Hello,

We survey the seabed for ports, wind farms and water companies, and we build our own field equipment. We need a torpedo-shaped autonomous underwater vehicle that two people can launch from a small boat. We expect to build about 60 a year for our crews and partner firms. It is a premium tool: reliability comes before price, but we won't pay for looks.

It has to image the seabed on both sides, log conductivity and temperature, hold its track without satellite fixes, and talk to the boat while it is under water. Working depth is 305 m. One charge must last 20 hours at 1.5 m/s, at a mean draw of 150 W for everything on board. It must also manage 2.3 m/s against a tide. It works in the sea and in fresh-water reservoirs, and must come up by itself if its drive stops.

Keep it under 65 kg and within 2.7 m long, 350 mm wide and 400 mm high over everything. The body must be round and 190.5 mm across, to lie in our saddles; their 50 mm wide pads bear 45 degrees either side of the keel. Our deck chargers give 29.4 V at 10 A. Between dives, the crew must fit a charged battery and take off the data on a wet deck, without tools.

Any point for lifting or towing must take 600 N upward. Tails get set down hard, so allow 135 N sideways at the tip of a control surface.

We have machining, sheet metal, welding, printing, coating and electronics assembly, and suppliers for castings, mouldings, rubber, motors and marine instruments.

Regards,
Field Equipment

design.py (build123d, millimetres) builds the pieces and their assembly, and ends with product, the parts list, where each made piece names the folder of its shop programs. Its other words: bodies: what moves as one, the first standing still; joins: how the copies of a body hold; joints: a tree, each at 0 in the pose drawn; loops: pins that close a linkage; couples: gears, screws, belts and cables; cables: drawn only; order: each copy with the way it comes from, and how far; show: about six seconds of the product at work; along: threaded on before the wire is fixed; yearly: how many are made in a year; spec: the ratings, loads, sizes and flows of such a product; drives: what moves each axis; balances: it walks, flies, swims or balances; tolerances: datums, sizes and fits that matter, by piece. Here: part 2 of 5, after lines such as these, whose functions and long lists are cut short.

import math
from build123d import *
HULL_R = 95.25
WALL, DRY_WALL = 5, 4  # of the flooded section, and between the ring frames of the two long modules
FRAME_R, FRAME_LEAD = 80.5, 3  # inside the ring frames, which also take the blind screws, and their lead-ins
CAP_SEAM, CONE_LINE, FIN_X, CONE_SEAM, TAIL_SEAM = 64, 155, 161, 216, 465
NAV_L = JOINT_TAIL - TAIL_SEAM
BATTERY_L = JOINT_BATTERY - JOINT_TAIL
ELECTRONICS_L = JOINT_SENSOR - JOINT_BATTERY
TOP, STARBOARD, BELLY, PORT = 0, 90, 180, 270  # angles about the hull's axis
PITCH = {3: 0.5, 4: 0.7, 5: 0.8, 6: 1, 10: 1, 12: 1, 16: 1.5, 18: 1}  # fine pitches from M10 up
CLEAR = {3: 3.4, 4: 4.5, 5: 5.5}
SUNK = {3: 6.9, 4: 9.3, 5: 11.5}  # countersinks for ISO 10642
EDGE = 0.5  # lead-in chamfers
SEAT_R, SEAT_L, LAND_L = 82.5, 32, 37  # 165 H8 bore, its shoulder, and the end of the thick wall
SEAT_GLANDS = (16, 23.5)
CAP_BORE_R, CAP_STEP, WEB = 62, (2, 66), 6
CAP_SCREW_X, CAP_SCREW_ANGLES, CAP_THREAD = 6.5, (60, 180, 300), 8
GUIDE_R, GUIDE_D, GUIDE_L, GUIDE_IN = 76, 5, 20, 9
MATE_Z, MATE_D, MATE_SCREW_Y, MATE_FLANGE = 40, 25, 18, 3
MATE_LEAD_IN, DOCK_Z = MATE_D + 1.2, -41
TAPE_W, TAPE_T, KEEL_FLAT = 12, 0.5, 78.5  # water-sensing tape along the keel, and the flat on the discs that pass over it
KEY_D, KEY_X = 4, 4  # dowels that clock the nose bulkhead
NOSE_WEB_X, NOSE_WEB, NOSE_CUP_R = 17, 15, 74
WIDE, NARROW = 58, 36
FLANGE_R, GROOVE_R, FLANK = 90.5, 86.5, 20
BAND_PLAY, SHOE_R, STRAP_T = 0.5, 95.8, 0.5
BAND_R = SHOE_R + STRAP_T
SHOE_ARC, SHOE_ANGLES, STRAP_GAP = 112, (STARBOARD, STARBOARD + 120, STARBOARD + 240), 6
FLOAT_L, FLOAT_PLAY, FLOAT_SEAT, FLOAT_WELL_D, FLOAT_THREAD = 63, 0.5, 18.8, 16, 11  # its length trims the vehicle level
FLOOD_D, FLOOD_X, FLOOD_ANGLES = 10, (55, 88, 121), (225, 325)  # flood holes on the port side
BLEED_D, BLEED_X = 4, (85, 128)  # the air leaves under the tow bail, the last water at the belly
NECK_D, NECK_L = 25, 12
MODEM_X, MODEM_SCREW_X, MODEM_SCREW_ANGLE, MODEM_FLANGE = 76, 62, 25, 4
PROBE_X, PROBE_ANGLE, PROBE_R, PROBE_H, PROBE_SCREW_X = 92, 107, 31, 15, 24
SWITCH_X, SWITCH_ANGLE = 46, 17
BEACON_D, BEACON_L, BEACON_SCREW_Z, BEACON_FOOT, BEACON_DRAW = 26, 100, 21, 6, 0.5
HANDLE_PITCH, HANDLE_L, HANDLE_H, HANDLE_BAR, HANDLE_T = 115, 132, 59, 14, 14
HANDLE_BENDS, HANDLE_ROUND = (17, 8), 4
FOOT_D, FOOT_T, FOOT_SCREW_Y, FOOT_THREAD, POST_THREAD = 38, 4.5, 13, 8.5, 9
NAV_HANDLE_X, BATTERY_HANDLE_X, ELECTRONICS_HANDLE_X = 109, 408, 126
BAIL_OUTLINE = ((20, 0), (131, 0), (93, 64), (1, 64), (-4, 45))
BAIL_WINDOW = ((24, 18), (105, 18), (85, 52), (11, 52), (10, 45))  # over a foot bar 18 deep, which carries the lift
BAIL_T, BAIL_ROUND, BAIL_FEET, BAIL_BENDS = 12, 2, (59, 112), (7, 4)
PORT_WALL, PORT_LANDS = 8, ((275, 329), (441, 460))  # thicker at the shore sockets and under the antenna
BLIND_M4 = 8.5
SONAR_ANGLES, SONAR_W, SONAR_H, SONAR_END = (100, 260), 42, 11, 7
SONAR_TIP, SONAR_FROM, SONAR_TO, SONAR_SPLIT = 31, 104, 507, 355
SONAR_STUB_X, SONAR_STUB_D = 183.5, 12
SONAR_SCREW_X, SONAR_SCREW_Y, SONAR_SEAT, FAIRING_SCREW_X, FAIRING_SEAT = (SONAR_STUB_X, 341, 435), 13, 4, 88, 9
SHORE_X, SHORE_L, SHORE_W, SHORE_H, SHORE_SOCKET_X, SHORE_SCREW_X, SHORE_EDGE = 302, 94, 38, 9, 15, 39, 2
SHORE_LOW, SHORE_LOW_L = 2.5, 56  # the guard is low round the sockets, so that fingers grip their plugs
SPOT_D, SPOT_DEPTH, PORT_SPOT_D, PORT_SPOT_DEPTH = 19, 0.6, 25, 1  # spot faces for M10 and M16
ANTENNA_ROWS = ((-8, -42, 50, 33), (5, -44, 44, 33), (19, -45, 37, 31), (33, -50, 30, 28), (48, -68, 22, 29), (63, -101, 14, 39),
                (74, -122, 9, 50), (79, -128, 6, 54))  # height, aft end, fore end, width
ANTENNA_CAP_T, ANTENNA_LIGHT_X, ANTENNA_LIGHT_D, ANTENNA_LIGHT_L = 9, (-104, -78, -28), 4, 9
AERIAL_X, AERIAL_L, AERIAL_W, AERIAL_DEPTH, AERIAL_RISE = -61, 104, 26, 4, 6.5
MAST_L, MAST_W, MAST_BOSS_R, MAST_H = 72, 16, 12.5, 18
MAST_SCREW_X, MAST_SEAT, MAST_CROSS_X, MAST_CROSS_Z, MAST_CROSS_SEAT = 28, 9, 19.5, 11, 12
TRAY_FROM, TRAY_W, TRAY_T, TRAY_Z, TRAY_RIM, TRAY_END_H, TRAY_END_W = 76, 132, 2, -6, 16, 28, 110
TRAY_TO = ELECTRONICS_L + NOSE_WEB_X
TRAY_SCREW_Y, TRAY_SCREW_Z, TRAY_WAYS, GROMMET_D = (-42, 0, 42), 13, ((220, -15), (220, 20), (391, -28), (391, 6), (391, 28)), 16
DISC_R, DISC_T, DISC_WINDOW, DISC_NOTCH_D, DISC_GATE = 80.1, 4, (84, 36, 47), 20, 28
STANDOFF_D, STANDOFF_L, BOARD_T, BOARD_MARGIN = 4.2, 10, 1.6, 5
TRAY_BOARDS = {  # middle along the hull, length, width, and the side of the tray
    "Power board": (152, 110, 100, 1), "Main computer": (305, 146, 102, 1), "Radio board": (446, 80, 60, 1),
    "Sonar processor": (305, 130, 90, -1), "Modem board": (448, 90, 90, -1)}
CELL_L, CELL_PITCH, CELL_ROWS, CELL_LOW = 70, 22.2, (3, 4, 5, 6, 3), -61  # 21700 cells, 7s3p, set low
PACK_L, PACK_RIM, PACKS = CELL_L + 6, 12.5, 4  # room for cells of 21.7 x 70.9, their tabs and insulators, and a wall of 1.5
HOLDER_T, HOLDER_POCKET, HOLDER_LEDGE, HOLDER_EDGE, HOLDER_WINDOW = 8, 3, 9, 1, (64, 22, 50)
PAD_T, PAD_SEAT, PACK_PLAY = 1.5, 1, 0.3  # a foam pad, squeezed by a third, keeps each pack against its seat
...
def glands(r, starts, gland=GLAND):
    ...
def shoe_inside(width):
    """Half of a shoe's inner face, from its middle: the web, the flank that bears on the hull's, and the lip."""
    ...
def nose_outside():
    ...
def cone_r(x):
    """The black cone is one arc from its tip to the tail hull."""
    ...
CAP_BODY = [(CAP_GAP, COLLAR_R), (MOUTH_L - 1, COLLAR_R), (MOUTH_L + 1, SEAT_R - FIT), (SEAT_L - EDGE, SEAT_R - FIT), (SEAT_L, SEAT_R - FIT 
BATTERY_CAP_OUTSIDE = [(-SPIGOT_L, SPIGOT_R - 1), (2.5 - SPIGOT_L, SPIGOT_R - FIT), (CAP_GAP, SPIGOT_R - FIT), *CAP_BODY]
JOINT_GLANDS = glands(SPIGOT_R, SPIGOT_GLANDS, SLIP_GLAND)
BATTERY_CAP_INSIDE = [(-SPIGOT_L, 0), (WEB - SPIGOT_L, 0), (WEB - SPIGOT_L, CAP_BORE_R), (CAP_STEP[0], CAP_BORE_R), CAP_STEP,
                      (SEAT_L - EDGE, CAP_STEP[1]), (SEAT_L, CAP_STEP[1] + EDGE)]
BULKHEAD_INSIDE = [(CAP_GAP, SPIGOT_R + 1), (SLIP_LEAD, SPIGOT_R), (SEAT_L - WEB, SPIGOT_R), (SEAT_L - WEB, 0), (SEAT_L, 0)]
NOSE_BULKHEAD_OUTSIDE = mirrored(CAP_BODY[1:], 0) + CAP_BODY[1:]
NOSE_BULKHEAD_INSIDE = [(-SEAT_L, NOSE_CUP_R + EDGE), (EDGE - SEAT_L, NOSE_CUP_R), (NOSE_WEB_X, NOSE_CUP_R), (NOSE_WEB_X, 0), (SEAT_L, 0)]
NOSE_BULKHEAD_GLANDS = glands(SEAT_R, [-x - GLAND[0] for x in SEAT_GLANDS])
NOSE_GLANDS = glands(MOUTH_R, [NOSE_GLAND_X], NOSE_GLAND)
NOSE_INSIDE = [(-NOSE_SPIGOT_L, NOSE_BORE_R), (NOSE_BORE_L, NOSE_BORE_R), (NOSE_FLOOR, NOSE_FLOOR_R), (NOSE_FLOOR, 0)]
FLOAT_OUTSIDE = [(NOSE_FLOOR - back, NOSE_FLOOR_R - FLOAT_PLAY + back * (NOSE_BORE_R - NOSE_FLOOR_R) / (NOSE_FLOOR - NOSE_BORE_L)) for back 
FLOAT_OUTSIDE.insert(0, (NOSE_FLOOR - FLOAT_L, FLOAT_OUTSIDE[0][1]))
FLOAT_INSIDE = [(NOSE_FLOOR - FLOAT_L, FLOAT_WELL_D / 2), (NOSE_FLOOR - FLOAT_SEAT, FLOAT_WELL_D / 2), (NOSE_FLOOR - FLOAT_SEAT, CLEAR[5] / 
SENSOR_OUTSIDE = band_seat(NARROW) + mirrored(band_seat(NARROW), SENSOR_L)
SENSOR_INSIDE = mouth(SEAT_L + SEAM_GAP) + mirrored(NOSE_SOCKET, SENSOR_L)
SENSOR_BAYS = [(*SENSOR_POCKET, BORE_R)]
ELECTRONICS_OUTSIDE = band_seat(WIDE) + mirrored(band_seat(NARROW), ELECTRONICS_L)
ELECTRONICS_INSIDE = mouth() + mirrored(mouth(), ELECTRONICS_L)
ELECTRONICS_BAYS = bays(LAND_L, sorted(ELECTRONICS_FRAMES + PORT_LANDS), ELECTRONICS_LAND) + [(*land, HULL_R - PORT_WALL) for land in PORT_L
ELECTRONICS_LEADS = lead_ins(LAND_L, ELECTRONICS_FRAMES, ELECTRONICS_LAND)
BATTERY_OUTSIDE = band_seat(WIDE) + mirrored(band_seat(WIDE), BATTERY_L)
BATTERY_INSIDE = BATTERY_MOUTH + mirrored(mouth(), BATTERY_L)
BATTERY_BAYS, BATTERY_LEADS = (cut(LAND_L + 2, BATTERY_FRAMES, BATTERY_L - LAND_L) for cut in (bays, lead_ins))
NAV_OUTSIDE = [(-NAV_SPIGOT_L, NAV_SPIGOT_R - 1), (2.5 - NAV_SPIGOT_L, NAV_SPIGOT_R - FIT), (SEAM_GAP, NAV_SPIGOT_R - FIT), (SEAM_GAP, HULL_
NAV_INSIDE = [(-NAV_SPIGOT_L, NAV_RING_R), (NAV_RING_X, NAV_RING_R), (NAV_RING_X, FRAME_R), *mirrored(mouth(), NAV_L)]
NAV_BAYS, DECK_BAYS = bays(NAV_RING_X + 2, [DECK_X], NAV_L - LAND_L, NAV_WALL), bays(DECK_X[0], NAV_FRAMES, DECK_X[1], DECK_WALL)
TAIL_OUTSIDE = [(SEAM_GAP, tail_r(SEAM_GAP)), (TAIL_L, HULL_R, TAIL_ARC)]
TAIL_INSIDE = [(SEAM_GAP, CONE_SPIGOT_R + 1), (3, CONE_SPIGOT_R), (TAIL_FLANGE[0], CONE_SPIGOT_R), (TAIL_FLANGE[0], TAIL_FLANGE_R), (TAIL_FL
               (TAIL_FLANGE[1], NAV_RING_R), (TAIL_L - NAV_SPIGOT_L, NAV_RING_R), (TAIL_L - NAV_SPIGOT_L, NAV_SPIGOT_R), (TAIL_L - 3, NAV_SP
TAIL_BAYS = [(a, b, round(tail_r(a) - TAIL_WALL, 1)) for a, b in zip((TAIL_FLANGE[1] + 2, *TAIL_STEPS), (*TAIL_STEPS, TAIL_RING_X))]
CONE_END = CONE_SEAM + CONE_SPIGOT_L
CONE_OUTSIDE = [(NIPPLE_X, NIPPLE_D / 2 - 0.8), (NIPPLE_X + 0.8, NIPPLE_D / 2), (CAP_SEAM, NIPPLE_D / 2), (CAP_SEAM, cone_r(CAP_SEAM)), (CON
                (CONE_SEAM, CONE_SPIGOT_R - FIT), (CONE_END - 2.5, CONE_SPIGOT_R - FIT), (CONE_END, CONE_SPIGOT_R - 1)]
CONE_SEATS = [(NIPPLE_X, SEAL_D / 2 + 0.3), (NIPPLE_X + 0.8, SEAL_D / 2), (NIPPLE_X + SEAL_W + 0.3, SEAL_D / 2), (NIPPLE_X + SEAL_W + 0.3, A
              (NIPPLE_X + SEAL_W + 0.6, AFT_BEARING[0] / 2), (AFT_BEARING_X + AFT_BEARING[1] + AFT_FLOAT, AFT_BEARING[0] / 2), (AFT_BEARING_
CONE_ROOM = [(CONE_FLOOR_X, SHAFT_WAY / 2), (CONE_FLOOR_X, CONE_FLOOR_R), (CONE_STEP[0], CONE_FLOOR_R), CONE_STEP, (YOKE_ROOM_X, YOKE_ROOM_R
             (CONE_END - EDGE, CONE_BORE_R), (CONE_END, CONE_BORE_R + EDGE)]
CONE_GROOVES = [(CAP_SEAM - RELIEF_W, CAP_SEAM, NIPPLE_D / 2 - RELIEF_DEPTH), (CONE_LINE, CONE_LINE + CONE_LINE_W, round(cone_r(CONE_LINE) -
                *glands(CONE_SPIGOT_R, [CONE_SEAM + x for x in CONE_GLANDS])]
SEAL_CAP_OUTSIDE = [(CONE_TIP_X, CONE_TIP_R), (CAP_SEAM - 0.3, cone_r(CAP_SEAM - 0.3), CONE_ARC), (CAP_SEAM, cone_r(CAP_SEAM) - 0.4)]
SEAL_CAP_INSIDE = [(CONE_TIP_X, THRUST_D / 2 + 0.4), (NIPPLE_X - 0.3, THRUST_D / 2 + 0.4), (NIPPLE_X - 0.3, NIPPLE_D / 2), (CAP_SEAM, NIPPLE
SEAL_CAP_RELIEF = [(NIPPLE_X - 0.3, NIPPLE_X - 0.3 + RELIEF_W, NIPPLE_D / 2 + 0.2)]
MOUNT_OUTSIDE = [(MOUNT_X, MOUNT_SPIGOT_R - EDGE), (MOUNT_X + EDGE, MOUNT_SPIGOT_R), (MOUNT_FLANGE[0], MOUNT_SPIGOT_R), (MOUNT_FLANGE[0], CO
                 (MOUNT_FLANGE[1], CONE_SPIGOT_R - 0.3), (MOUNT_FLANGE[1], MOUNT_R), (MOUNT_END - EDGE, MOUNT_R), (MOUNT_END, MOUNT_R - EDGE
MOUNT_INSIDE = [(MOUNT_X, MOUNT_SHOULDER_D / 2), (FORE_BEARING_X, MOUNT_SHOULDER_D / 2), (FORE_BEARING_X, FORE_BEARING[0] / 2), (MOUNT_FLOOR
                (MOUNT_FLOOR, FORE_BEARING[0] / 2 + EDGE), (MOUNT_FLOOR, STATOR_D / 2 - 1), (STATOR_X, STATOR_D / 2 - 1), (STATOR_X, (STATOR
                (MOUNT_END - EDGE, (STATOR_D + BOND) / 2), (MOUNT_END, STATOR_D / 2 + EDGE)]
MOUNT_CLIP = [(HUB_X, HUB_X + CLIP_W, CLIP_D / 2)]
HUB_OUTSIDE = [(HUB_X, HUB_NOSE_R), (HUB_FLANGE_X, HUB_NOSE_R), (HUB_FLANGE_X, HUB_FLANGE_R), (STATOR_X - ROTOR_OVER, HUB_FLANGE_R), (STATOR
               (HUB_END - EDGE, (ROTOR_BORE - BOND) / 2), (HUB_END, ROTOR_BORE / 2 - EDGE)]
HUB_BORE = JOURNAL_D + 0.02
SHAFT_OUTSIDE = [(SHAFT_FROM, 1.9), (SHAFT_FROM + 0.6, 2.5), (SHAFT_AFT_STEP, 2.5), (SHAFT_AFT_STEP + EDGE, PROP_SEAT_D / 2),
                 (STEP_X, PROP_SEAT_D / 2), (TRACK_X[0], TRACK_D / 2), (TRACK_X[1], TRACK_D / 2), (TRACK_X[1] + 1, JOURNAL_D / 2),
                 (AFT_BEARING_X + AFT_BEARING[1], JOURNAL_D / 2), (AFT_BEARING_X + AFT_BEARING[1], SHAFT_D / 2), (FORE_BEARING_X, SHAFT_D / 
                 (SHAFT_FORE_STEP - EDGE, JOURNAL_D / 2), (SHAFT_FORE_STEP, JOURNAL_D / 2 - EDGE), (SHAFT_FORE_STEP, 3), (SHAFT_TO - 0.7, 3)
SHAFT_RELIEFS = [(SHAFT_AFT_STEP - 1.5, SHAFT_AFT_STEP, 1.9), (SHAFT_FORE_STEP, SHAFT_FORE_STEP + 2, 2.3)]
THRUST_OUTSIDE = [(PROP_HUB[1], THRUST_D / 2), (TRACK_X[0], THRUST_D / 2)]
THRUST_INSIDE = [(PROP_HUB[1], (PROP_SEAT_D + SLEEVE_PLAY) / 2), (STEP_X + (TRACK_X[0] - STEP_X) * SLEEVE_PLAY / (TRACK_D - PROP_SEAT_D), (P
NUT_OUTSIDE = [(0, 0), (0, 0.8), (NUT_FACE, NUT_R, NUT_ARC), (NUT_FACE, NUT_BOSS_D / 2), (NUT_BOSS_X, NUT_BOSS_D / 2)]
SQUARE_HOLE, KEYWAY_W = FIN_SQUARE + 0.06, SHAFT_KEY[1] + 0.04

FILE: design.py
# ---------------------------------------------------------------- sketches and holes that many pieces share
def half_section(outside, inside=None, plane=Plane.XY):
    """The face between two turned profiles, or between one and its axis."""
    inside = inside or [(outside[0][0], 0), (outside[-1][0], 0)]
    points = [*outside, *reversed(inside), outside[0][:2]]
    with BuildSketch(plane) as section:
        with BuildLine():
            for a, b in zip(points, points[1:]):
                if len(b) == 3:
                    RadiusArc(a[:2], b[:2], b[2])
                elif math.dist(a[:2], b) > 1e-6:
                    Line(a[:2], b)
        make_face()
    return section.sketch.face()


def groove_sections(grooves, open_to):
    """Square grooves (from, to, radius of the floor), open toward the radius open_to."""
    with BuildSketch() as sections:
        for a, b, r in grooves:
            with Locations(((a + b) / 2, (r + open_to) / 2)):
                Rectangle(b - a, abs(open_to - r))
    return sections.sketch.faces()


def lead_sections(leads):
    return [half_section(sorted(lead), [(x, FRAME_R - 1) for x, _ in sorted(lead)]) for lead in leads]


UPRIGHT = Plane(origin=(0, 0, 0), x_dir=(0, 0, 1), z_dir=(0, -1, 0))  # for profiles (z, r), turned about z


def across(x):
    """The plane across the hull at x; its axes are y and z."""
    return Plane.YZ.offset(x)


def drill_point(d):
    return d / 2 / math.tan(math.radians(59))


class Bore(BasePartObject):
    """A hole down z in steps of (diameter, depth), cut at the active places; it starts a little above a curved face."""

    def __init__(self, *steps, point=False, sunk=None, above=1.5):
        points, top = [(above, 0)], above
        if sunk:
            points += [(above, sunk / 2), (0, sunk / 2)]
            top = (steps[0][0] - sunk) / 2
        for d, depth in steps:
            points += [(top, d / 2), (-depth, d / 2)]
            top = -depth
        points.append((top - drill_point(steps[-1][0]) * point, 0))
        face = Face(Wire.make_polygon([(r, 0, z) for z, r in points]))
        super().__init__(Solid.revolve(face, 360, Axis.Z).rotate(Axis.Z, 10), mode=Mode.SUBTRACT)


def tap_drill_depth(d, depth):
    return depth + 2 * PITCH[d]


def blind_thread(d, depth):
    """A blind metric thread, with the tap drill's hole running on under it."""
    Bore((d, depth), (d - PITCH[d], tap_drill_depth(d, depth)), point=True)


def dowel_hole(depth, d=KEY_D):
    """Reamed, with the drilled hole running on under it."""
    Bore((d, depth), (d - 0.2, depth + 1), point=True)


def anode_seat(hull):
    """A spot face that stays bare, and the anode's thread"""
    with Locations(ANODE_SEATS[hull]):
        Bore((SPOT_D, 0), (4, BLIND_M4), (4 - PITCH[4], tap_drill_depth(4, BLIND_M4)), point=True)


def countersunk(d, depth):
    Bore((CLEAR[d], depth), sunk=SUNK[d])


def hull_skin(r=HULL_R, length=1500):
    """Takes the hull out of a fitting whose origin lies on the skin, z outward."""
    with Locations((0, 0, -HULL_R)):
        Cylinder(r, length, rotation=(0, 90, 0), mode=Mode.SUBTRACT)


def key_notch(x, way):
    """The notch for the bulkhead's dowel, on top of a hull's end at x."""
    with BuildSketch(Plane.XY.offset(FRAME_R)) as notch:
        with Locations((x + way * EDGE, 0)):
            SlotCenterToCenter(2 * KEY_X, KEY_D + 0.1)
    return notch.sketch.face()


# ---------------------------------------------------------------- pressure hull
def make_nose_cap():
    """Floods through the sensor section, and lets the beacon's sound out."""
    with BuildPart() as nose:
        revolve(half_section(nose_outside(), NOSE_INSIDE), Axis.X)
        revolve(groove_sections(NOSE_GLANDS, HULL_R), Axis.X, mode=Mode.SUBTRACT)
        with Locations(FLOAT_HOLE):
            blind_thread(5, FLOAT_THREAD)
    return nose.part


def make_nose_float():
    """Rigid closed-cell foam of 300 kg/m3, rated 450 m; it gives the lift that surfaces the vehicle when the propeller stops"""
    with BuildPart() as block:
        revolve(half_section(FLOAT_OUTSIDE, FLOAT_INSIDE), Axis.X)
    return block.part


def make_sensor_hull():
    with BuildPart() as hull:
        revolve(half_section(SENSOR_OUTSIDE, SENSOR_INSIDE), Axis.X)
        revolve(groove_sections(SENSOR_BAYS, FRAME_R - 1), Axis.X, mode=Mode.SUBTRACT)
        extrude(key_notch(0, 1), HULL_R - FRAME_R, mode=Mode.SUBTRACT)
        with Locations(around(MODEM_X, BELLY), around(PROBE_X, PROBE_ANGLE)):
            Bore((NECK_D, WALL + 3))
        for d, places in ((FLOOD_D, FLOOD_HOLES), (BLEED_D, BLEED_HOLES)):
            with Locations(*places):
                Bore((d, WALL + 2))
        for d, places in ((5, foot_holes(BAIL_FEET)), (4, MODEM_HOLES), (3, PROBE_HOLES), (16, [around(SWITCH_X, SWITCH_ANGLE)])):
            with Locations(*places):  # tapped through: this section is wet
                Bore((d, WALL + 2))
        anode_seat("sensor")
    return hull.part


def make_electronics_hull():
    with BuildPart() as hull:
        revolve(half_section(ELECTRONICS_OUTSIDE, ELECTRONICS_INSIDE), Axis.X)
        revolve(groove_sections(ELECTRONICS_BAYS, FRAME_R - 1), Axis.X, mode=Mode.SUBTRACT)
        revolve(lead_sections(ELECTRONICS_LEADS), Axis.X, mode=Mode.SUBTRACT)
        extrude(key_notch(ELECTRONICS_L, -1), HULL_R - FRAME_R, mode=Mode.SUBTRACT)
        with Locations(*MOUTH_HOLES):
            countersunk(4, 9)
        with Locations(*foot_holes(handle_feet(ELECTRONICS_HANDLE_X))):
            blind_thread(5, FOOT_THREAD)
        with Locations(*SONAR_HOLES, *FAIRING_HOLES, *SHORE_HOLES, *MAST_HOLES):
            blind_thread(4, BLIND_M4)
        with Locations(*STUB_HOLES):  # reamed for the arrays' O-rings
            Bore((SONAR_STUB_D, HULL_R - FRAME_R + 2), sunk=SONAR_STUB_D + 1.6)
        with Locations(*SHORE_SPOTS):  # seal faces and threads for the shore sockets and the antenna's socket
            Bore((PORT_SPOT_D, 0), (16, PORT_WALL + 1))
        with Locations(MAST_SPOT):
            Bore((SPOT_D, 0), (10, PORT_WALL + 1))
        anode_seat("electronics")
    return hull.part


def make_battery_hull():
    with BuildPart() as hull:
        revolve(half_section(BATTERY_OUTSIDE, BATTERY_INSIDE), Axis.X)
        revolve(groove_sections(BATTERY_BAYS, FRAME_R - 1), Axis.X, mode=Mode.SUBTRACT)
        revolve(lead_sections(BATTERY_LEADS), Axis.X, mode=Mode.SUBTRACT)
        with Locations(*MOUTH_HOLES, *fore_end(BATTERY_L, MOUTH_HOLES)):
            countersunk(4, 9)
        with Locations(*foot_holes(handle_feet(BATTERY_HANDLE_X))):
            blind_thread(5, FOOT_THREAD)
        with Locations(*RAIL_HOLES_IN_HULL):
            blind_thread(4, BLIND_M4)
        with Locations(VALVE_SPOT):
            Bore((PORT_SPOT_D, 0), (16, HULL_R - FRAME_R))
        anode_seat("battery")
    return hull.part


def deck_opening(x, r):
    """The room over the log's well: round above, and flat on the deck."""
    with BuildSketch(across(x)) as opening:
        Circle(r)
        with Locations((0, WELL_TOP)):
            Rectangle(2 * HULL_R, HULL_R, align=(Align.CENTER, Align.MAX), mode=Mode.SUBTRACT)
        fillet([v for v in opening.vertices() if abs(v.Y - WELL_TOP) < 0.01], DECK_CORNER)
    return opening.sketch.face()


def make_navigation_hull():
    """One piece with the well in its belly: the Doppler log seals on the deck from below, the inertial unit is dowelled on top."""
    with BuildPart() as hull:
        revolve(half_section(NAV_OUTSIDE, NAV_INSIDE), Axis.X)
        revolve(groove_sections(NAV_BAYS, FRAME_R - 1), Axis.X, mode=Mode.SUBTRACT)
        revolve(groove_sections(glands(NAV_SPIGOT_R, NAV_GLANDS), HULL_R), Axis.X, mode=Mode.SUBTRACT)
        with Locations(axial(LOG_X, 0, 0)):
            Cylinder(FRAME_R + 1, DECK_X[1] - DECK_X[0])
        for end, r in ((axial(DECK_X[0], 0, 0, -1), NAV_RING_R), (axial(DECK_X[1], 0, 0), FRAME_R)):
            with Locations(end):
                Bore((2 * r, DECK_END))
        for start, end, r in ((*DECK_X, FRAME_R), *DECK_BAYS):
            extrude(deck_opening(start, r), end - start, dir=(1, 0, 0), mode=Mode.SUBTRACT)
        with Locations(around(LOG_X, BELLY)):
            Bore((2 * WELL_R, HULL_R + WELL_FLOOR))
        with Locations((LOG_X, 0, 0)):
            with Locations(*LOG_HOLES):
                blind_thread(4, LOG_THREAD)
            with Locations(*INERTIAL_HOLES):  # these, the dowels and the plug lie inside the log's O-ring
                Bore((8, INERTIAL_SEAT), (CLEAR[4], WELL_TOP - WELL_FLOOR))
            for d, places in ((KEY_D, INERTIAL_PIN_HOLES), (LOG_PLUG_D, [LOG_PLUG_HOLE])):
                with Locations(*places):
                    Bore((d, WELL_TOP - WELL_FLOOR))
        with Locations(*NAV_HOLES):
            Bore((CLEAR[4], NAV_RING_X + NAV_SPIGOT_L))
        with Locations(*fore_end(NAV_L, MOUTH_HOLES)):
            countersunk(4, 9)
        with Locations(*foot_holes(handle_feet(NAV_HANDLE_X))):
            blind_thread(5, FOOT_THREAD)
        anode_seat("navigation")
    return hull.part


def make_tail_hull():
    with BuildPart() as hull:
        revolve(half_section(TAIL_OUTSIDE, TAIL_INSIDE), Axis.X)
        revolve(groove_sections(TAIL_BAYS, NAV_RING_R - 1), Axis.X, mode=Mode.SUBTRACT)
        with Locations(*circle_of(TAIL_L - NAV_SPIGOT_L, NAV_SCREW_R, NAV_SCREW_ANGLES)):
            Bore((4, NAV_THREAD))
        with Locations(*circle_of(TAIL_FLANGE[1], CONE_SCREW_R, CONE_SCREW_ANGLES)):
            Bore((CLEAR[4], TAIL_FLANGE[1] - TAIL_FLANGE[0]))
        with Locations(*DRIVE_POST_HOLES):
            Bore((3, TAIL_FLANGE[1] - TAIL_FLANGE[0]))
    return hull.part


def cone_pocket():
    """Room for the yokes and sectors, between four flats that back the fin shafts' seals."""
    with BuildSketch(across(POCKET_X)) as pocket:
        Rectangle(2 * POCKET_FLAT, 2 * POCKET_FLAT)
        Circle(POCKET_R, mode=Mode.INTERSECT)
        fillet(pocket.vertices(), POCKET_CORNER)
    return pocket.sketch.face()


def make_tail_cone():
    with BuildPart() as cone:
        revolve(half_section(CONE_OUTSIDE, CONE_SEATS + CONE_ROOM), Axis.X)
        revolve(groove_sections(CONE_GROOVES, TAIL_R), Axis.X, mode=Mode.SUBTRACT)
        revolve(groove_sections(CONE_BAYS, CONE_BORE_R - 1), Axis.X, mode=Mode.SUBTRACT)
        extrude(cone_pocket(), CONE_BORE_X - POCKET_X, mode=Mode.SUBTRACT)
        with Locations(*FIN_PORTS):  # spot face, one seat for both bushes and the O-ring, and the shaft's way
            Bore((BUSH_SPOT, 0), (BUSH_D, BUSH_SEAT), (FIN_WAY, BUSH_Z - POCKET_FLAT + 1), above=8)
        with Locations(*circle_of(CONE_END, CONE_SCREW_R, CONE_SCREW_ANGLES)):
            blind_thread(4, CONE_THREAD)
        with Locations(*circle_of(CONE_END, CONE_SCREW_R, MOUNT_SCREW_ANGLES)):
            blind_thread(3, MOUNT_THREAD)
        with Locations(CONE_PIN_HOLE):
            dowel_hole(DOWEL_IN)
    return cone.part


def spanner_holes():
    lean = math.degrees(math.atan(cone_r(SPANNER_X + 0.5) - cone_r(SPANNER_X - 0.5)))
    return [around(SPANNER_X, a, cone_r(SPANNER_X)) * Rot(0, -lean, 0) for a in SPANNER_ANGLES]


def make_seal_cap():
    with BuildPart() as cap:
        revolve(half_section(SEAL_CAP_OUTSIDE, SEAL_CAP_INSIDE), Axis.X)
        revolve(groove_sections(SEAL_CAP_RELIEF, SEAL_D / 2), Axis.X, mode=Mode.SUBTRACT)
        with Locations(*spanner_holes()):
            Bore((SPANNER_D, SPANNER_DEPTH), point=True)
    return cap.part


def web_ports(panel_places, vent):
    """In a module's end: the seal bore and the two threads of each panel unit, and the breather's thread."""
    with Locations(*panel_places):
        Bore((MATE_D, WEB), sunk=MATE_LEAD_IN)
    for d, places in ((3, each(panel_places, MATE_HOLES)), (10, [vent])):
        with Locations(*places):
            Bore((d, WEB))


def make_battery_cap():
    """Closes the battery at both ends; its spigot enters the next module's bulkhead, and its guide pins go in that joint's pair of holes."""
    with BuildPart() as cap:
        revolve(half_section(BATTERY_CAP_OUTSIDE, BATTERY_CAP_INSIDE), Axis.X)
        revolve(groove_sections(glands(SEAT_R, SEAT_GLANDS) + JOINT_GLANDS, HULL_R), Axis.X, mode=Mode.SUBTRACT)
        with Locations(*CAP_HOLES):
            blind_thread(4, CAP_THREAD)
        with Locations(*GUIDE_HOLES[0], *GUIDE_HOLES[1]):
            dowel_hole(GUIDE_IN, GUIDE_D)
        with Locations(*ROD_HOLES):
            blind_thread(5, ROD_THREAD)
        with Locations(LEAK_HOLE):
            blind_thread(3, MOUNT_THREAD)
        web_ports([CAP_MATE], CAP_VENT)
    return cap.part


def bulkhead_with(panel_places, guide_holes):
    with BuildPart() as bulkhead:
        revolve(half_section(CAP_BODY, BULKHEAD_INSIDE), Axis.X)
        revolve(groove_sections(glands(SEAT_R, SEAT_GLANDS), HULL_R), Axis.X, mode=Mode.SUBTRACT)
        with Locations(*CAP_HOLES):
            blind_thread(4, CAP_THREAD)
        with Locations(*guide_holes):
            Bore((GUIDE_D + 0.3, GUIDE_L - GUIDE_IN), point=True, sunk=GUIDE_D + 1.5)
        with Locations(LEAK_HOLE):
            blind_thread(3, MOUNT_THREAD)
        web_ports(panel_places, BULKHEAD_VENT)
    return bulkhead.part


def make_mating_bulkhead():
    """Closes the tail module toward the battery."""
    return bulkhead_with([BULKHEAD_MATE], GUIDE_HOLES[0])


def make_dock_bulkhead():
    """Closes the electronics module; the data drive comes out of it once the band is off."""
    return bulkhead_with([BULKHEAD_MATE, BULKHEAD_DOCK], GUIDE_HOLES[1])


def make_nose_bulkhead():
    """The pressure hull's fore end; it carries the chassis aft, and the wet sensors forward."""
    with BuildPart() as bulkhead:
        revolve(half_section(NOSE_BULKHEAD_OUTSIDE, NOSE_BULKHEAD_INSIDE), Axis.X)
        revolve(groove_sections(NOSE_BULKHEAD_GLANDS, HULL_R), Axis.X, mode=Mode.SUBTRACT)
        with Locations(*KEY_HOLES):
            dowel_hole(KEY_D)
        with Locations(*FEED_HOLES, DEPTH_HOLE, RELIEF_HOLE):
            Bore((10, NOSE_WEB))
        with Locations(*TRAY_HOLES, *BEACON_HOLES, ANODE_HOLE):
            blind_thread(4, BLIND_M4 + 1)
    return bulkhead.part


# ---------------------------------------------------------------- band clamps
def band_shoe(width):
    """One of three grooved segments under a strap; it lies about the top."""
    inside = shoe_inside(width)
    start = Plane.XY.rotated((90 - SHOE_ARC / 2, 0, 0))
    with BuildPart() as shoe:
        revolve(half_section([(-width / 2, SHOE_R), (width / 2, SHOE_R)], mirrored(inside, 0) + inside, start), Axis.X, SHOE_ARC)
        with Locations(*[around(x, a, SHOE_R) for x, a in shoe_holes(width)]):
            Bore((3, SHOE_R - GROOVE_R))
    return shoe.part


def band_strap(width):
    """Full-hard strip: it springs open between the shoes to let the flanges go, at about half its yield stress."""
    start = Plane.XY.rotated((90 + PORT + STRAP_GAP / 2, 0, 0))
    with BuildPart() as strap:
        revolve(half_section([(-width / 2, BAND_R), (width / 2, BAND_R)], [(-width / 2, SHOE_R), (width / 2, SHOE_R)], start), Axis.X, 360 - STRAP_GAP)
        with Locations(*[around(x, a, BAND_R) for x, a in strap_holes(width) + LATCH_HOLES]):
            Bore((CLEAR[3], 2 * STRAP_T))
    return strap.part


def make_wide_band_shoe():
    return band_shoe(WIDE)

def make_narrow_band_shoe():
    return band_shoe(NARROW)


def make_wide_band_strap():
    return band_strap(WIDE)


def make_narrow_band_strap():
    return band_strap(NARROW)


# ---------------------------------------------------------------- handles; origins on the skin or on a foot's top
def make_handle_foot():
    with BuildPart() as foot:
        with Locations((0, 0, FOOT_T)):
            Cylinder(FOOT_D / 2, 2 * FOOT_T, align=(Align.CENTER, Align.CENTER, Align.MAX))
        hull_skin()
        with Locations(OVER):
            countersunk(5, FOOT_T)
        with Locations((0, -FOOT_SCREW_Y, FOOT_T), (0, FOOT_SCREW_Y, FOOT_T)):
            Bore((CLEAR[5], 2 * FOOT_T))
    return foot.part


def handle_outline():
    with BuildSketch(Plane.XZ) as outline:
        for length, height, bend, mode in ((HANDLE_L, HANDLE_H, HANDLE_BENDS[0], Mode.ADD), (2 * HANDLE_PITCH - HANDLE_L, HANDLE_H - HANDLE_BAR, HANDLE_BENDS[1], Mode.SUBTRACT)):
            RectangleRounded(length, 2 * height, bend, mode=mode)
        Rectangle(2 * HANDLE_L, 2 * HANDLE_H, align=(Align.CENTER, Align.MAX), mode=Mode.SUBTRACT)
    return outline.sketch.face()


def side_edges(part):
    """The edges of a plate's two faces that lie across y."""
    edges = part.edges().group_by(Axis.Y)
    return edges[0] + edges[-1]


def make_handle():
    with BuildPart() as handle:
        extrude(handle_outline(), HANDLE_T / 2, both=True)
        fillet([e for e in side_edges(handle) if e.center().Z > 1], HANDLE_ROUND)
        with Locations(*[Pos(x, 0, 0) * OVER for x in handle_feet(0)]):
            blind_thread(5, POST_THREAD)
    return handle.part


def bail_outline():
    with BuildSketch(Plane.XZ) as outline:
        for corners, bend, mode in ((BAIL_OUTLINE, BAIL_BENDS[0], Mode.ADD), (BAIL_WINDOW, BAIL_BENDS[1], Mode.SUBTRACT)):
            with BuildLine():
                FilletPolyline(*corners, radius=bend, close=True)
            make_face(mode=mode)
    return outline.sketch.face()


def make_tow_bail():
    with BuildPart() as bail:
        extrude(bail_outline(), BAIL_T / 2, both=True)
        fillet(side_edges(bail), BAIL_ROUND)
        with Locations(Pos(BAIL_FEET[0], 0, 0) * OVER):
            Bore((5, BAIL_WINDOW[0][1]))
        with Locations(Pos(BAIL_FEET[1], 0, 0) * OVER):
            blind_thread(5, POST_THREAD)
    return bail.part


# ---------------------------------------------------------------- fittings on the skin; z points outward
def oval(aft, fore, width, z):
    """A full oval, between an ellipse and a slot, at height z."""
    full = lambda v: math.copysign(abs(v) ** 0.86, v)
    rays = [polar(1, (k + 0.5) * 360 / 16) for k in range(16)]
    with BuildSketch(Plane.XY.offset(z)) as section:
        with BuildLine():
            add(Edge.make_spline([Vector((aft + fore) / 2 + (fore - aft) / 2 * full(c), width / 2 * full(s)) for c, s in rays], periodic=True, parameters=list(range(17))))
        make_face()
    return section.sketch.face()


def mast_outline(play=0.0, z=-3):
    with BuildSketch(Plane.XY.offset(z)) as outline:
        SlotOverall(MAST_L + 2 * play, MAST_W + 2 * play)
        Circle(MAST_BOSS_R + play)
        fillet([v for v in outline.vertices() if abs(v.X) < MAST_BOSS_R + play - 1], 4.5 - play)
    return outline.sketch.face()


def make_antenna_foot():
    """Stands round the aerial's socket; the fin slides over it, and so leads its plug home"""
    with BuildPart() as foot:
        extrude(mast_outline(), MAST_H + 3)
        hull_skin()
        with Locations((0, 0, MAST_H)):
            Bore((SPOT_D + 1, MAST_H + 3))
        with Locations((-MAST_SCREW_X, 0, MAST_H), (MAST_SCREW_X, 0, MAST_H)):
            Bore((8, MAST_H - MAST_SEAT), (CLEAR[4], MAST_H + 3))
        with Locations(*MAST_CROSS):
            Bore((3, MAST_W))
    return foot.part


def aerial_pocket(play=0.0):
    with BuildSketch(Plane.XY.offset(ANTENNA_ROWS[-1][0] - AERIAL_DEPTH)) as pocket:
        with Locations((AERIAL_X, 0)):
            SlotOverall(AERIAL_L - 2 * play, AERIAL_W - 2 * play)
    return pocket.sketch.face()


LEAD_WAY_R = 6
LEAD_WAY = [(0, 0, MAST_H), (0, 0, MAST_H + 12), (AERIAL_X + AERIAL_L / 2 - 20, 0, ANTENNA_ROWS[-1][0] - AERIAL_DEPTH)]


def make_antenna_fin():
    with BuildPart() as fin:
        loft([oval(aft, fore, width, z) for z, aft, fore, width in ANTENNA_ROWS])
        hull_skin()
        extrude(mast_outline(0.3), MAST_H + 3.3, mode=Mode.SUBTRACT)
        extrude(aerial_pocket(), AERIAL_DEPTH + 1, mode=Mode.SUBTRACT)
        loft([Face(Wire.make_circle(LEAD_WAY_R, Plane(origin=p))) for p in LEAD_WAY], ruled=True, mode=Mode.SUBTRACT)
        with Locations(*lifted(MAST_CROSS, MAST_CROSS_SEAT - MAST_W / 2)):
            Bore((6.2, 0), (CLEAR[3], MAST_CROSS_SEAT), above=8)
    return fin.part


def light_places():
    """The status lights and strobes, sunk in the cap's rim on both sides."""
    z, aft, fore, width = ANTENNA_ROWS[-1]
    half = lambda x: width / 2 * (1 - abs((2 * x - aft - fore) / (fore - aft)) ** (2 / 0.86)) ** 0.43
    return [Location((x, -s * half(x), z + 3.5), (90 * s, 0, 0)) for s in (1, -1) for x in ANTENNA_LIGHT_X]


def make_antenna_cap():
    z, aft, fore, width = ANTENNA_ROWS[-1]
    with BuildPart() as cap:
        loft([oval(aft + back, fore - back, width - 2 * back, z + up) for up, back in ((0, 0), (ANTENNA_CAP_T - 2.5, 0), (ANTENNA_CAP_T - 0.8, 0.9), (ANTENNA_CAP_T, 2.6))], ruled=True)
        extrude(aerial_pocket(), AERIAL_DEPTH + AERIAL_RISE, mode=Mode.SUBTRACT)
        with Locations(*light_places()):
            Bore((ANTENNA_LIGHT_D + 0.3, width / 2 - 4), above=3)
    return cap.part


def make_port_guard():
    """Fairs the two shore sockets, for charging and Ethernet."""
    with BuildPart() as guard:
        with BuildSketch(Plane.XY.offset(SHORE_H)):
            SlotOverall(SHORE_L, SHORE_W)
        extrude(amount=-SHORE_H - 3)
        chamfer(guard.edges().group_by(Axis.Z)[-1], SHORE_EDGE)
        hull_skin()
        with Locations((0, 0, SHORE_LOW)):
            Box(SHORE_LOW_L, 2 * SHORE_W, SHORE_H, align=UP, mode=Mode.SUBTRACT)
        with Locations((-SHORE_SOCKET_X, 0, SHORE_LOW), (SHORE_SOCKET_X, 0, SHORE_LOW)):
            Bore((PORT_SPOT_D, SHORE_LOW + 3))
        with Locations((-SHORE_SCREW_X, 0, SHORE_H), (SHORE_SCREW_X, 0, SHORE_H)):
            countersunk(4, SHORE_H + 3)
    return guard.part


def sonar_section(x, width=SONAR_W, height=SONAR_H):
    with BuildSketch(across(x)) as section:
        with Locations((0, (height - 14) / 2)):
            RectangleRounded(width, height + 14, min(0.22 * width, 0.45 * (height + 14)))
    return section.sketch.face()


def make_sonar_fairing():
    rows = ((0, 0.08, 0.12), (0.12, 0.36, 0.4), (0.3, 0.66, 0.68), (0.52, 0.88, 0.88), (0.76, 0.98, 0.98), (1, 1, 1))  # shares of length, width, height
    with BuildPart() as fairing:
        loft([sonar_section(SONAR_TIP + along * (SONAR_FROM - 0.3 - SONAR_TIP), w * SONAR_W, h * SONAR_H) for along, w, h in rows])
        hull_skin()
        with Locations((FAIRING_SCREW_X, 0, FAIRING_SEAT)):
            Bore((8.4, 0), (CLEAR[4], FAIRING_SEAT + 1), above=SONAR_H)
    return fairing.part


def make_ballast_rail():
    with BuildPart() as rail:
        with Locations(((RAIL_FROM + RAIL_TO) / 2, 0, RAIL_H)):
            Box(RAIL_TO - RAIL_FROM, RAIL_W, RAIL_H + 3, align=(Align.CENTER, Align.CENTER, Align.MAX))
        chamfer(rail.edges().group_by(Axis.Z)[-1], RAIL_EDGE)
        hull_skin()
        with Locations(*[(x, 0, RAIL_H) for x in RAIL_SCREW_X]):
            countersunk(4, RAIL_H + 1)
        with Locations(*[(RAIL_FIRST + k * RAIL_PITCH, 0, RAIL_H) for k in range(RAIL_HOLES)]):  # the weights shift from hole to hole
            Bore((5, RAIL_H + 1))
    return rail.part


def make_trim_weight():
    """Straddles the rail; its origin is on the rail's face."""
    with BuildPart() as weight:
        with Locations((0, 0, WEIGHT_T)):
            Box(WEIGHT_L, WEIGHT_W, WEIGHT_T + WEIGHT_LIP, align=(Align.CENTER, Align.CENTER, Align.MAX))
        chamfer(weight.edges().group_by(Axis.Z)[-1].filter_by(Axis.X), WEIGHT_EDGE)
        Box(WEIGHT_L, RAIL_W + RAIL_PLAY, WEIGHT_LIP, align=(Align.CENTER, Align.CENTER, Align.MAX), mode=Mode.SUBTRACT)
        with Locations((-RAIL_PITCH / 2, 0, WEIGHT_T), (RAIL_PITCH / 2, 0, WEIGHT_T)):
            Bore((10, WEIGHT_T - WEIGHT_SEAT), (CLEAR[5], WEIGHT_T))
    return weight.part


def make_weight_fairing():
    """Its origin is at its screw, on the rail's face."""
    back = -RAIL_PITCH / 2 + 0.2
    with BuildPart() as fairing:
        with BuildSketch(Plane.XZ) as side:
            Polygon((back, -WEIGHT_LIP), (back + WEIGHT_END_L, -WEIGHT_LIP), (back + WEIGHT_END_L, 5), (back + WEIGHT_END_L - 10, WEIGHT_T), (back, WEIGHT_T), align=None)
        extrude(amount=WEIGHT_W / 2, both=True)
        fillet([e for e in side_edges(fairing) if e.center().Z > -WEIGHT_LIP + 1 and e.center().X > back + 1], WEIGHT_EDGE + 1)
        Box(3 * WEIGHT_END_L, RAIL_W + 2 * RAIL_PLAY, WEIGHT_LIP, align=(Align.CENTER, Align.CENTER, Align.MAX), mode=Mode.SUBTRACT)
        with Locations((0, 0, WEIGHT_T)):
            Bore((10.4, WEIGHT_T - WEIGHT_SEAT), (CLEAR[5], WEIGHT_T))
    return fairing.part


def make_beacon_clamp():
    """A saddle that two screws draw down on the beacon; z stands off the bulkhead"""
    with BuildPart() as clamp:
        with BuildSketch(Plane.XZ):
            with Locations((0, BEACON_D / 2)):
                Circle(BEACON_D / 2 + 3)
            Rectangle(BEACON_D + 6, BEACON_D / 2, align=(Align.CENTER, Align.MIN))
            Rectangle(2 * BEACON_SCREW_Z + 12, BEACON_FOOT, align=(Align.CENTER, Align.MIN))
            with Locations((0, BEACON_D / 2)):
                Circle(BEACON_D / 2, mode=Mode.SUBTRACT)
                Rectangle(BEACON_D, BEACON_D, align=(Align.CENTER, Align.MAX), mode=Mode.SUBTRACT)
            with Locations((0, BEACON_DRAW)):
                Rectangle(4 * BEACON_D, 12, align=(Align.CENTER, Align.MAX), mode=Mode.SUBTRACT)
        extrude(amount=15, both=True)
        with Locations((-BEACON_SCREW_Z, 0, BEACON_FOOT), (BEACON_SCREW_Z, 0, BEACON_FOOT)):
            Bore((CLEAR[4], BEACON_FOOT))
    return clamp.part


# ---------------------------------------------------------------- chassis and battery
def channel(width, rim, plane):
    """The section of a sheet with both edges bent toward +y of the plane; its back lies on y = 0."""
    with BuildSketch(plane) as section:
        with Locations((0, rim)):
            RectangleRounded(width, 2 * rim, 2 * TRAY_T)
            RectangleRounded(width - 2 * TRAY_T, 2 * (rim - TRAY_T), TRAY_T, mode=Mode.SUBTRACT)
            Rectangle(2 * width, 2 * rim, align=(Align.CENTER, Align.MIN), mode=Mode.SUBTRACT)
    return section.sketch.face()


TRAY_MID, TRAY_SIDE_L = (TRAY_FROM + TRAY_TO) / 2, TRAY_TO - TRAY_FROM - 6 * TRAY_T
TRAY_POSTS = [(x + a, b, side) for name, (x, _, _, side) in TRAY_BOARDS.items() for a, b in board_corners(name)]
CLINCH_D = 5.4


def make_electronics_tray():
    with BuildPart() as tray:
        extrude(channel(TRAY_W, TRAY_RIM, Plane((TRAY_MID, 0, TRAY_Z + TRAY_T), (0, 1, 0), (-1, 0, 0))), TRAY_SIDE_L / 2, both=True)
        extrude(channel(TRAY_TO - TRAY_FROM, TRAY_END_H, Plane((TRAY_MID, 0, TRAY_Z), (1, 0, 0), (0, -1, 0))), TRAY_END_W / 2, both=True)
        with Locations(*[(x, y, TRAY_Z + TRAY_T) for x, y, _ in TRAY_POSTS]):
            Bore((STANDOFF_D, TRAY_T))
        with Locations(*[(x, y, TRAY_Z + TRAY_T) for x, y in TRAY_WAYS]):  # for the cables' grommets
            Bore((GROMMET_D, TRAY_T))
        with Locations(*[axial(TRAY_TO, y, TRAY_SCREW_Z) for y in TRAY_SCREW_Y]):
            Bore((CLEAR[4], TRAY_T))
        with Locations(*lifted(DISC_HOLES, -DISC_T)):
            Bore((CLINCH_D, TRAY_T))
    return tray.part


def disc_outline():
    """Rides on the ring frames; its flat clears the tape on the keel."""
    with BuildSketch(across(0)) as outline:
        Circle(DISC_R)
        with Locations((0, -KEEL_FLAT)):
            Rectangle(DISC_R, DISC_R, align=(Align.CENTER, Align.MAX), mode=Mode.SUBTRACT)
    return outline.sketch.face()


def make_chassis_disc():
    """Carries the tray's aft end on a ring frame, and the sockets for the leads of the hull's fittings."""
    length, width, z = DISC_WINDOW
    with BuildPart() as disc:
        extrude(disc_outline(), DISC_T, dir=(1, 0, 0))
        with BuildSketch(across(0)):
            with Locations((0, z), (0, -z + 6)):
                SlotOverall(length, width)
            with Locations(*[(y, TRAY_SCREW_Z) for y in TRAY_SCREW_Y[::2]]):
                Circle(CLEAR[5] / 2)
            with Locations(*[polar(DISC_R, 90 + a) for a in SONAR_ANGLES]):  # it slides past those leads
                Circle(DISC_NOTCH_D / 2)
            with Locations((0, DISC_R)):
                Rectangle(DISC_GATE, 2 * (DISC_R - z))
        extrude(amount=DISC_T, mode=Mode.SUBTRACT)
        with Locations(*DISC_PORTS):
            Bore((12, DISC_T))
    return disc.part


def pack_corners():
    """The middles of the cells at a pack's six corners."""
    cells, ends, first = cell_centres(), [], 0
    for n in CELL_ROWS:
        ends.append(cells[first + n - 1])
        first += n
    right = [ends[0], ends[3], ends[4]]
    return [*right, *[(-y, z) for y, z in reversed(right)]]


def pack_outline(x, grow=0.0):
    """The cells' envelope, across the hull."""
    with BuildSketch(across(x)) as outline:
        Polygon(*pack_corners(), align=None)
        offset(amount=PACK_RIM + grow)
    return outline.sketch.face()


def holder_opening():
    """Leaves a ledge under the pack's rim."""
    with BuildSketch(across(0)) as opening:
        Polygon(*pack_corners(), align=None)
        offset(amount=PACK_RIM - HOLDER_LEDGE, kind=Kind.INTERSECTION)
        fillet(opening.vertices(), HOLDER_LEDGE)
    return opening.sketch.face()


def make_pack_holder():
    """Each hangs on the spacers' necks, and bears no more than one pack's weight."""
    length, width, z = HOLDER_WINDOW
    with BuildPart() as holder:
        extrude(disc_outline(), HOLDER_T, dir=(1, 0, 0))
        chamfer([edge for face in holder.faces().filter_by(Axis.X) for edge in face.edges()], HOLDER_EDGE)
        with BuildSketch(across(0)):
            with Locations((0, z)):  # the harness and the packs' leads pass here
                SlotOverall(length, width)
            with Locations(*ROD_PLACES):
                Circle(SPACER_HOLE / 2)
            with Locations(*GUARD_SCREWS):
                Circle(3 / 2)
        extrude(amount=HOLDER_T, mode=Mode.SUBTRACT)
        for x in (0, HOLDER_T - HOLDER_POCKET):
            extrude(pack_outline(x, PACK_PLAY), HOLDER_POCKET, dir=(1, 0, 0), mode=Mode.SUBTRACT)
        extrude(holder_opening(), HOLDER_T, dir=(1, 0, 0), mode=Mode.SUBTRACT)
    return holder.part


def make_pack_pad():
    """Self-adhesive foam on a holder's ledge, drawn at its free thickness."""
    with BuildPart() as pad:
        extrude(pack_outline(0), PAD_T, dir=(1, 0, 0))
        extrude(holder_opening(), PAD_T, dir=(1, 0, 0), mode=Mode.SUBTRACT)
    return pad.part


def spacer_outside(name):
    neck = SPACER_NECK_D / 2
    return [(0, neck - 0.3), (0.3, neck), (SPACER_NECK_L, neck), (SPACER_NECK_L, SPACER_D / 2), (SPACER_L[name], SPACER_D / 2)]


def spacer(name):
    with BuildPart() as tube:
        revolve(half_section(spacer_outside(name), [(0, SPACER_BORE / 2), (SPACER_L[name], SPACER_BORE / 2)], UPRIGHT), Axis.Z)
    return tube.part


def make_pack_spacer():
    return spacer("Pack spacer")


def make_block_spacer():
    return spacer("Block spacer")


def make_end_bush():
    return spacer("End bush")


BOARD_CORNER, BOARD_HOLE = 4, 3.2
GUARD_CORNERS = [(y, z - GUARD_Z) for y, z in GUARD_SCREWS]


def bare_board(length, width, holes):
    with BuildPart() as board:
        with BuildSketch():
            RectangleRounded(length, width, BOARD_CORNER)
            with Locations(*holes):
                Circle(BOARD_HOLE / 2, mode=Mode.SUBTRACT)
        extrude(amount=BOARD_T)
    return board.part


def make_power_board():
    return bare_board(*TRAY_BOARDS["Power board"][1:3], board_corners("Power board"))


def make_drive_board():
    return bare_board(DRIVE_BOARD, DRIVE_BOARD, DRIVE_CORNERS)


def make_protection_board():
    return bare_board(GUARD_L, GUARD_W, GUARD_CORNERS)


# ---------------------------------------------------------------- propeller drive
def make_motor_mount():
    """Pilots in the cone; it holds the thrust bearing and the stator, and the servos' carriers are dowelled to it"""
    with BuildPart() as mount:
        revolve(half_section(MOUNT_OUTSIDE, MOUNT_INSIDE), Axis.X)
        revolve(groove_sections(MOUNT_CLIP, MOUNT_SHOULDER_D / 2), Axis.X, mode=Mode.SUBTRACT)
        for d, r, angles in ((CLEAR[4], CONE_SCREW_R, CONE_SCREW_ANGLES), (MOUNT_WAY_D, MOUNT_WAY_R, MOUNT_WAY_ANGLES), (KEY_D + DOWEL_PLAY, CONE_SCREW_R, [MOUNT_PIN_ANGLE])):
            with Locations(*circle_of(MOUNT_FLANGE[1], r, angles)):
                Bore((d, MOUNT_FLANGE[1] - MOUNT_X))
        with Locations(*circle_of(MOUNT_FLANGE[1], CONE_SCREW_R, MOUNT_SCREW_ANGLES)):
            countersunk(3, MOUNT_FLANGE[1] - MOUNT_X)
        with Locations(*MOUNT_SCREW_HOLES):
            Bore((8, CARRIER_SEAT), (CLEAR[4], MOUNT_FLOOR - MOUNT_X))
        with Locations(*MOUNT_PIN_HOLES):
            Bore((KEY_D + DOWEL_PLAY, MOUNT_FLOOR - MOUNT_X))
    return mount.part


def make_rotor_hub():
    with BuildPart() as hub:
        revolve(half_section(HUB_OUTSIDE, [(HUB_X, HUB_BORE / 2), (HUB_END, HUB_BORE / 2)]), Axis.X)
        with Locations((HUB_X, 0, 0)):  # keyway, DIN 6885
            Box(HUB_END - HUB_X, JOURNAL_D / 2 + KEYWAY, KEYWAY_W, align=(Align.MIN, Align.MIN, Align.CENTER), mode=Mode.SUBTRACT)
    return hub.part


def make_propeller_shaft():
    """The seal's track is ground, and plated with hard chrome."""
    with BuildPart() as shaft:
        revolve(half_section(SHAFT_OUTSIDE), Axis.X)
        revolve(groove_sections(SHAFT_RELIEFS, SHAFT_D), Axis.X, mode=Mode.SUBTRACT)
        with BuildSketch(Plane.XZ.offset(KEYSEAT - JOURNAL_D / 2)):
            with Locations((SHAFT_KEY_X, 0)):
                SlotOverall(*SHAFT_KEY)
        extrude(amount=-2 * KEYSEAT, mode=Mode.SUBTRACT)
        with Locations(around(PIN_X, PORT, PROP_SEAT_D / 2)):
            Bore((PIN_D, PROP_SEAT_D))
    return shaft.part


def foil(lead, trail, thickness, edge, plane):
    """A NACA four-digit section along the plane's x, with a blunt trailing edge."""
    shares = (1, 0.85, 0.7, 0.55, 0.4, 0.3, 0.2, 0.12, 0.06, 0.02)
    half = lambda s: (thickness - 0.3 * edge) * 5 * (0.2969 * math.sqrt(s) - 0.126 * s - 0.3516 * s**2 + 0.2843 * s**3 - 0.1036 * s**4) + edge / 2 * s
    side = [(lead + (trail - lead) * s, half(s)) for s in shares]
    steps = [-math.sqrt(s) for s in shares]
    with BuildSketch(plane) as section:
        with BuildLine():
            add(Edge.make_spline([Vector(*p) for p in (*side, (lead, 0), *[(x, -y) for x, y in reversed(side)])], parameters=[*steps, 0, *[-t for t in reversed(steps)]]))
            Line((trail, -edge / 2), (trail, edge / 2))
        make_face()
    return section.sketch.face()


def make_propeller():
    aft, fore = PROP_HUB
    hub = [(aft, NUT_R), (fore, NUT_R, ((fore - aft) ** 2 / 4 + (PROP_HUB_R - NUT_R) ** 2) / (2 * (PROP_HUB_R - NUT_R)))]
    with BuildPart() as propeller:
        revolve(half_section(hub), Axis.X)
        for k in range(BLADES):
            sections = []
            for r, chord, thickness in BLADE_ROWS:
                plane = Plane(around((aft + fore) / 2, k * 360 / BLADES, r) * Rot(0, 0, 90 - math.degrees(math.atan(PROP_PITCH / (2 * math.pi * r)))))
                sections.append(foil(0.48 * chord, -0.52 * chord, thickness, 0.8, plane))
            loft(sections)
        with Locations(axial(fore, 0, 0)):
            Bore((NUT_BOSS_D + 2 * FIN_PLAY, fore - aft))
        extrude(sleeve_outline(FIN_PLAY), fore - NUT_BOSS_X, mode=Mode.SUBTRACT)
    return propeller.part


def sleeve_outline(play=0.0):
    with BuildSketch(across(NUT_BOSS_X)) as outline:
        RegularPolygon((SLEEVE_FLATS + play) / 2, 6, major_radius=False)
    return outline.sketch.face()


def make_propeller_sleeve():
    """Glued in the hub: the nut, at 2 N m, clamps it to the collar; the pin only drives it, and its flats turn the nylon"""
    with BuildPart() as sleeve:
        extrude(sleeve_outline(), PROP_HUB[1] - NUT_BOSS_X)
        with Locations(axial(PROP_HUB[1], 0, 0)):
            Bore((PROP_SEAT_D + SLEEVE_PLAY, PROP_HUB[1] - NUT_BOSS_X))
        with BuildSketch(Plane.XZ):  # the drive pin's slot
            with Locations((PIN_X - PIN_PLAY + PIN_D, 0)):
                SlotCenterToCenter(2 * PIN_D, PIN_D)
        extrude(amount=SLEEVE_FLATS, both=True, mode=Mode.SUBTRACT)
    return sleeve.part


def make_propeller_collar():
    """The shaft's shoulder for the propeller: it seats on the step's cone once the seal has passed, and the drive pin keeps it on"""
    with BuildPart() as collar:
        revolve(half_section(THRUST_OUTSIDE, THRUST_INSIDE), Axis.X)
    return collar.part


def make_propeller_nut():
    with BuildPart() as nut:
        revolve(half_section(NUT_OUTSIDE), Axis.X)
        Box(4 * NUT_BOSS_X, NUT_FLATS, 4 * NUT_R, mode=Mode.INTERSECT)
        with Locations(axial(NUT_BOSS_X, 0, 0)):
            blind_thread(5, NUT_THREAD)
    return nut.part


# ---------------------------------------------------------------- fin drives; origins where the fin axes cross, z along the fin
FIN_SCREW = Location((0, -FIN_SCREW_SEAT, FIN_SCREW_Z), (90, 0, 0))


def make_fin():
    x0, x1 = FIN_TAIL - 10, FIN_ROWS[0][1] + 5
    with BuildPart() as fin:
        loft([foil(lead, FIN_TAIL, FIN_THICK * (lead - FIN_TAIL), FIN_EDGE, Plane.XY.offset(z)) for z, lead in FIN_ROWS], ruled=True)
        revolve(half_section([(x0, cone_r(FIN_X + x0) + FIN_GAP), (x1, cone_r(FIN_X + x1) + FIN_GAP, CONE_ARC)]), Axis.X, mode=Mode.SUBTRACT)
        with Locations((0, 0, FIN_FLAT_Z + 1)):
            Bore((FIN_SHAFT_D + FIN_PLAY, FIN_FLAT_Z - BUSH_Z), above=1e-3)
        with BuildSketch(Plane.XY.offset(FIN_FLAT_Z)):  # on the shaft's two flats; the screw draws one tight
            Circle((FIN_SHAFT_D + FIN_PLAY) / 2)
            with Locations((0, FIN_PLAY / 2)):
                Rectangle(2 * FIN_SHAFT_D, FIN_FLATS + FIN_PLAY, mode=Mode.INTERSECT)
        extrude(amount=FIN_SHAFT_TOP + EDGE - FIN_FLAT_Z, mode=Mode.SUBTRACT)
        with Locations(FIN_SCREW):
            countersunk(3, FIN_SCREW_SEAT)
    return fin.part
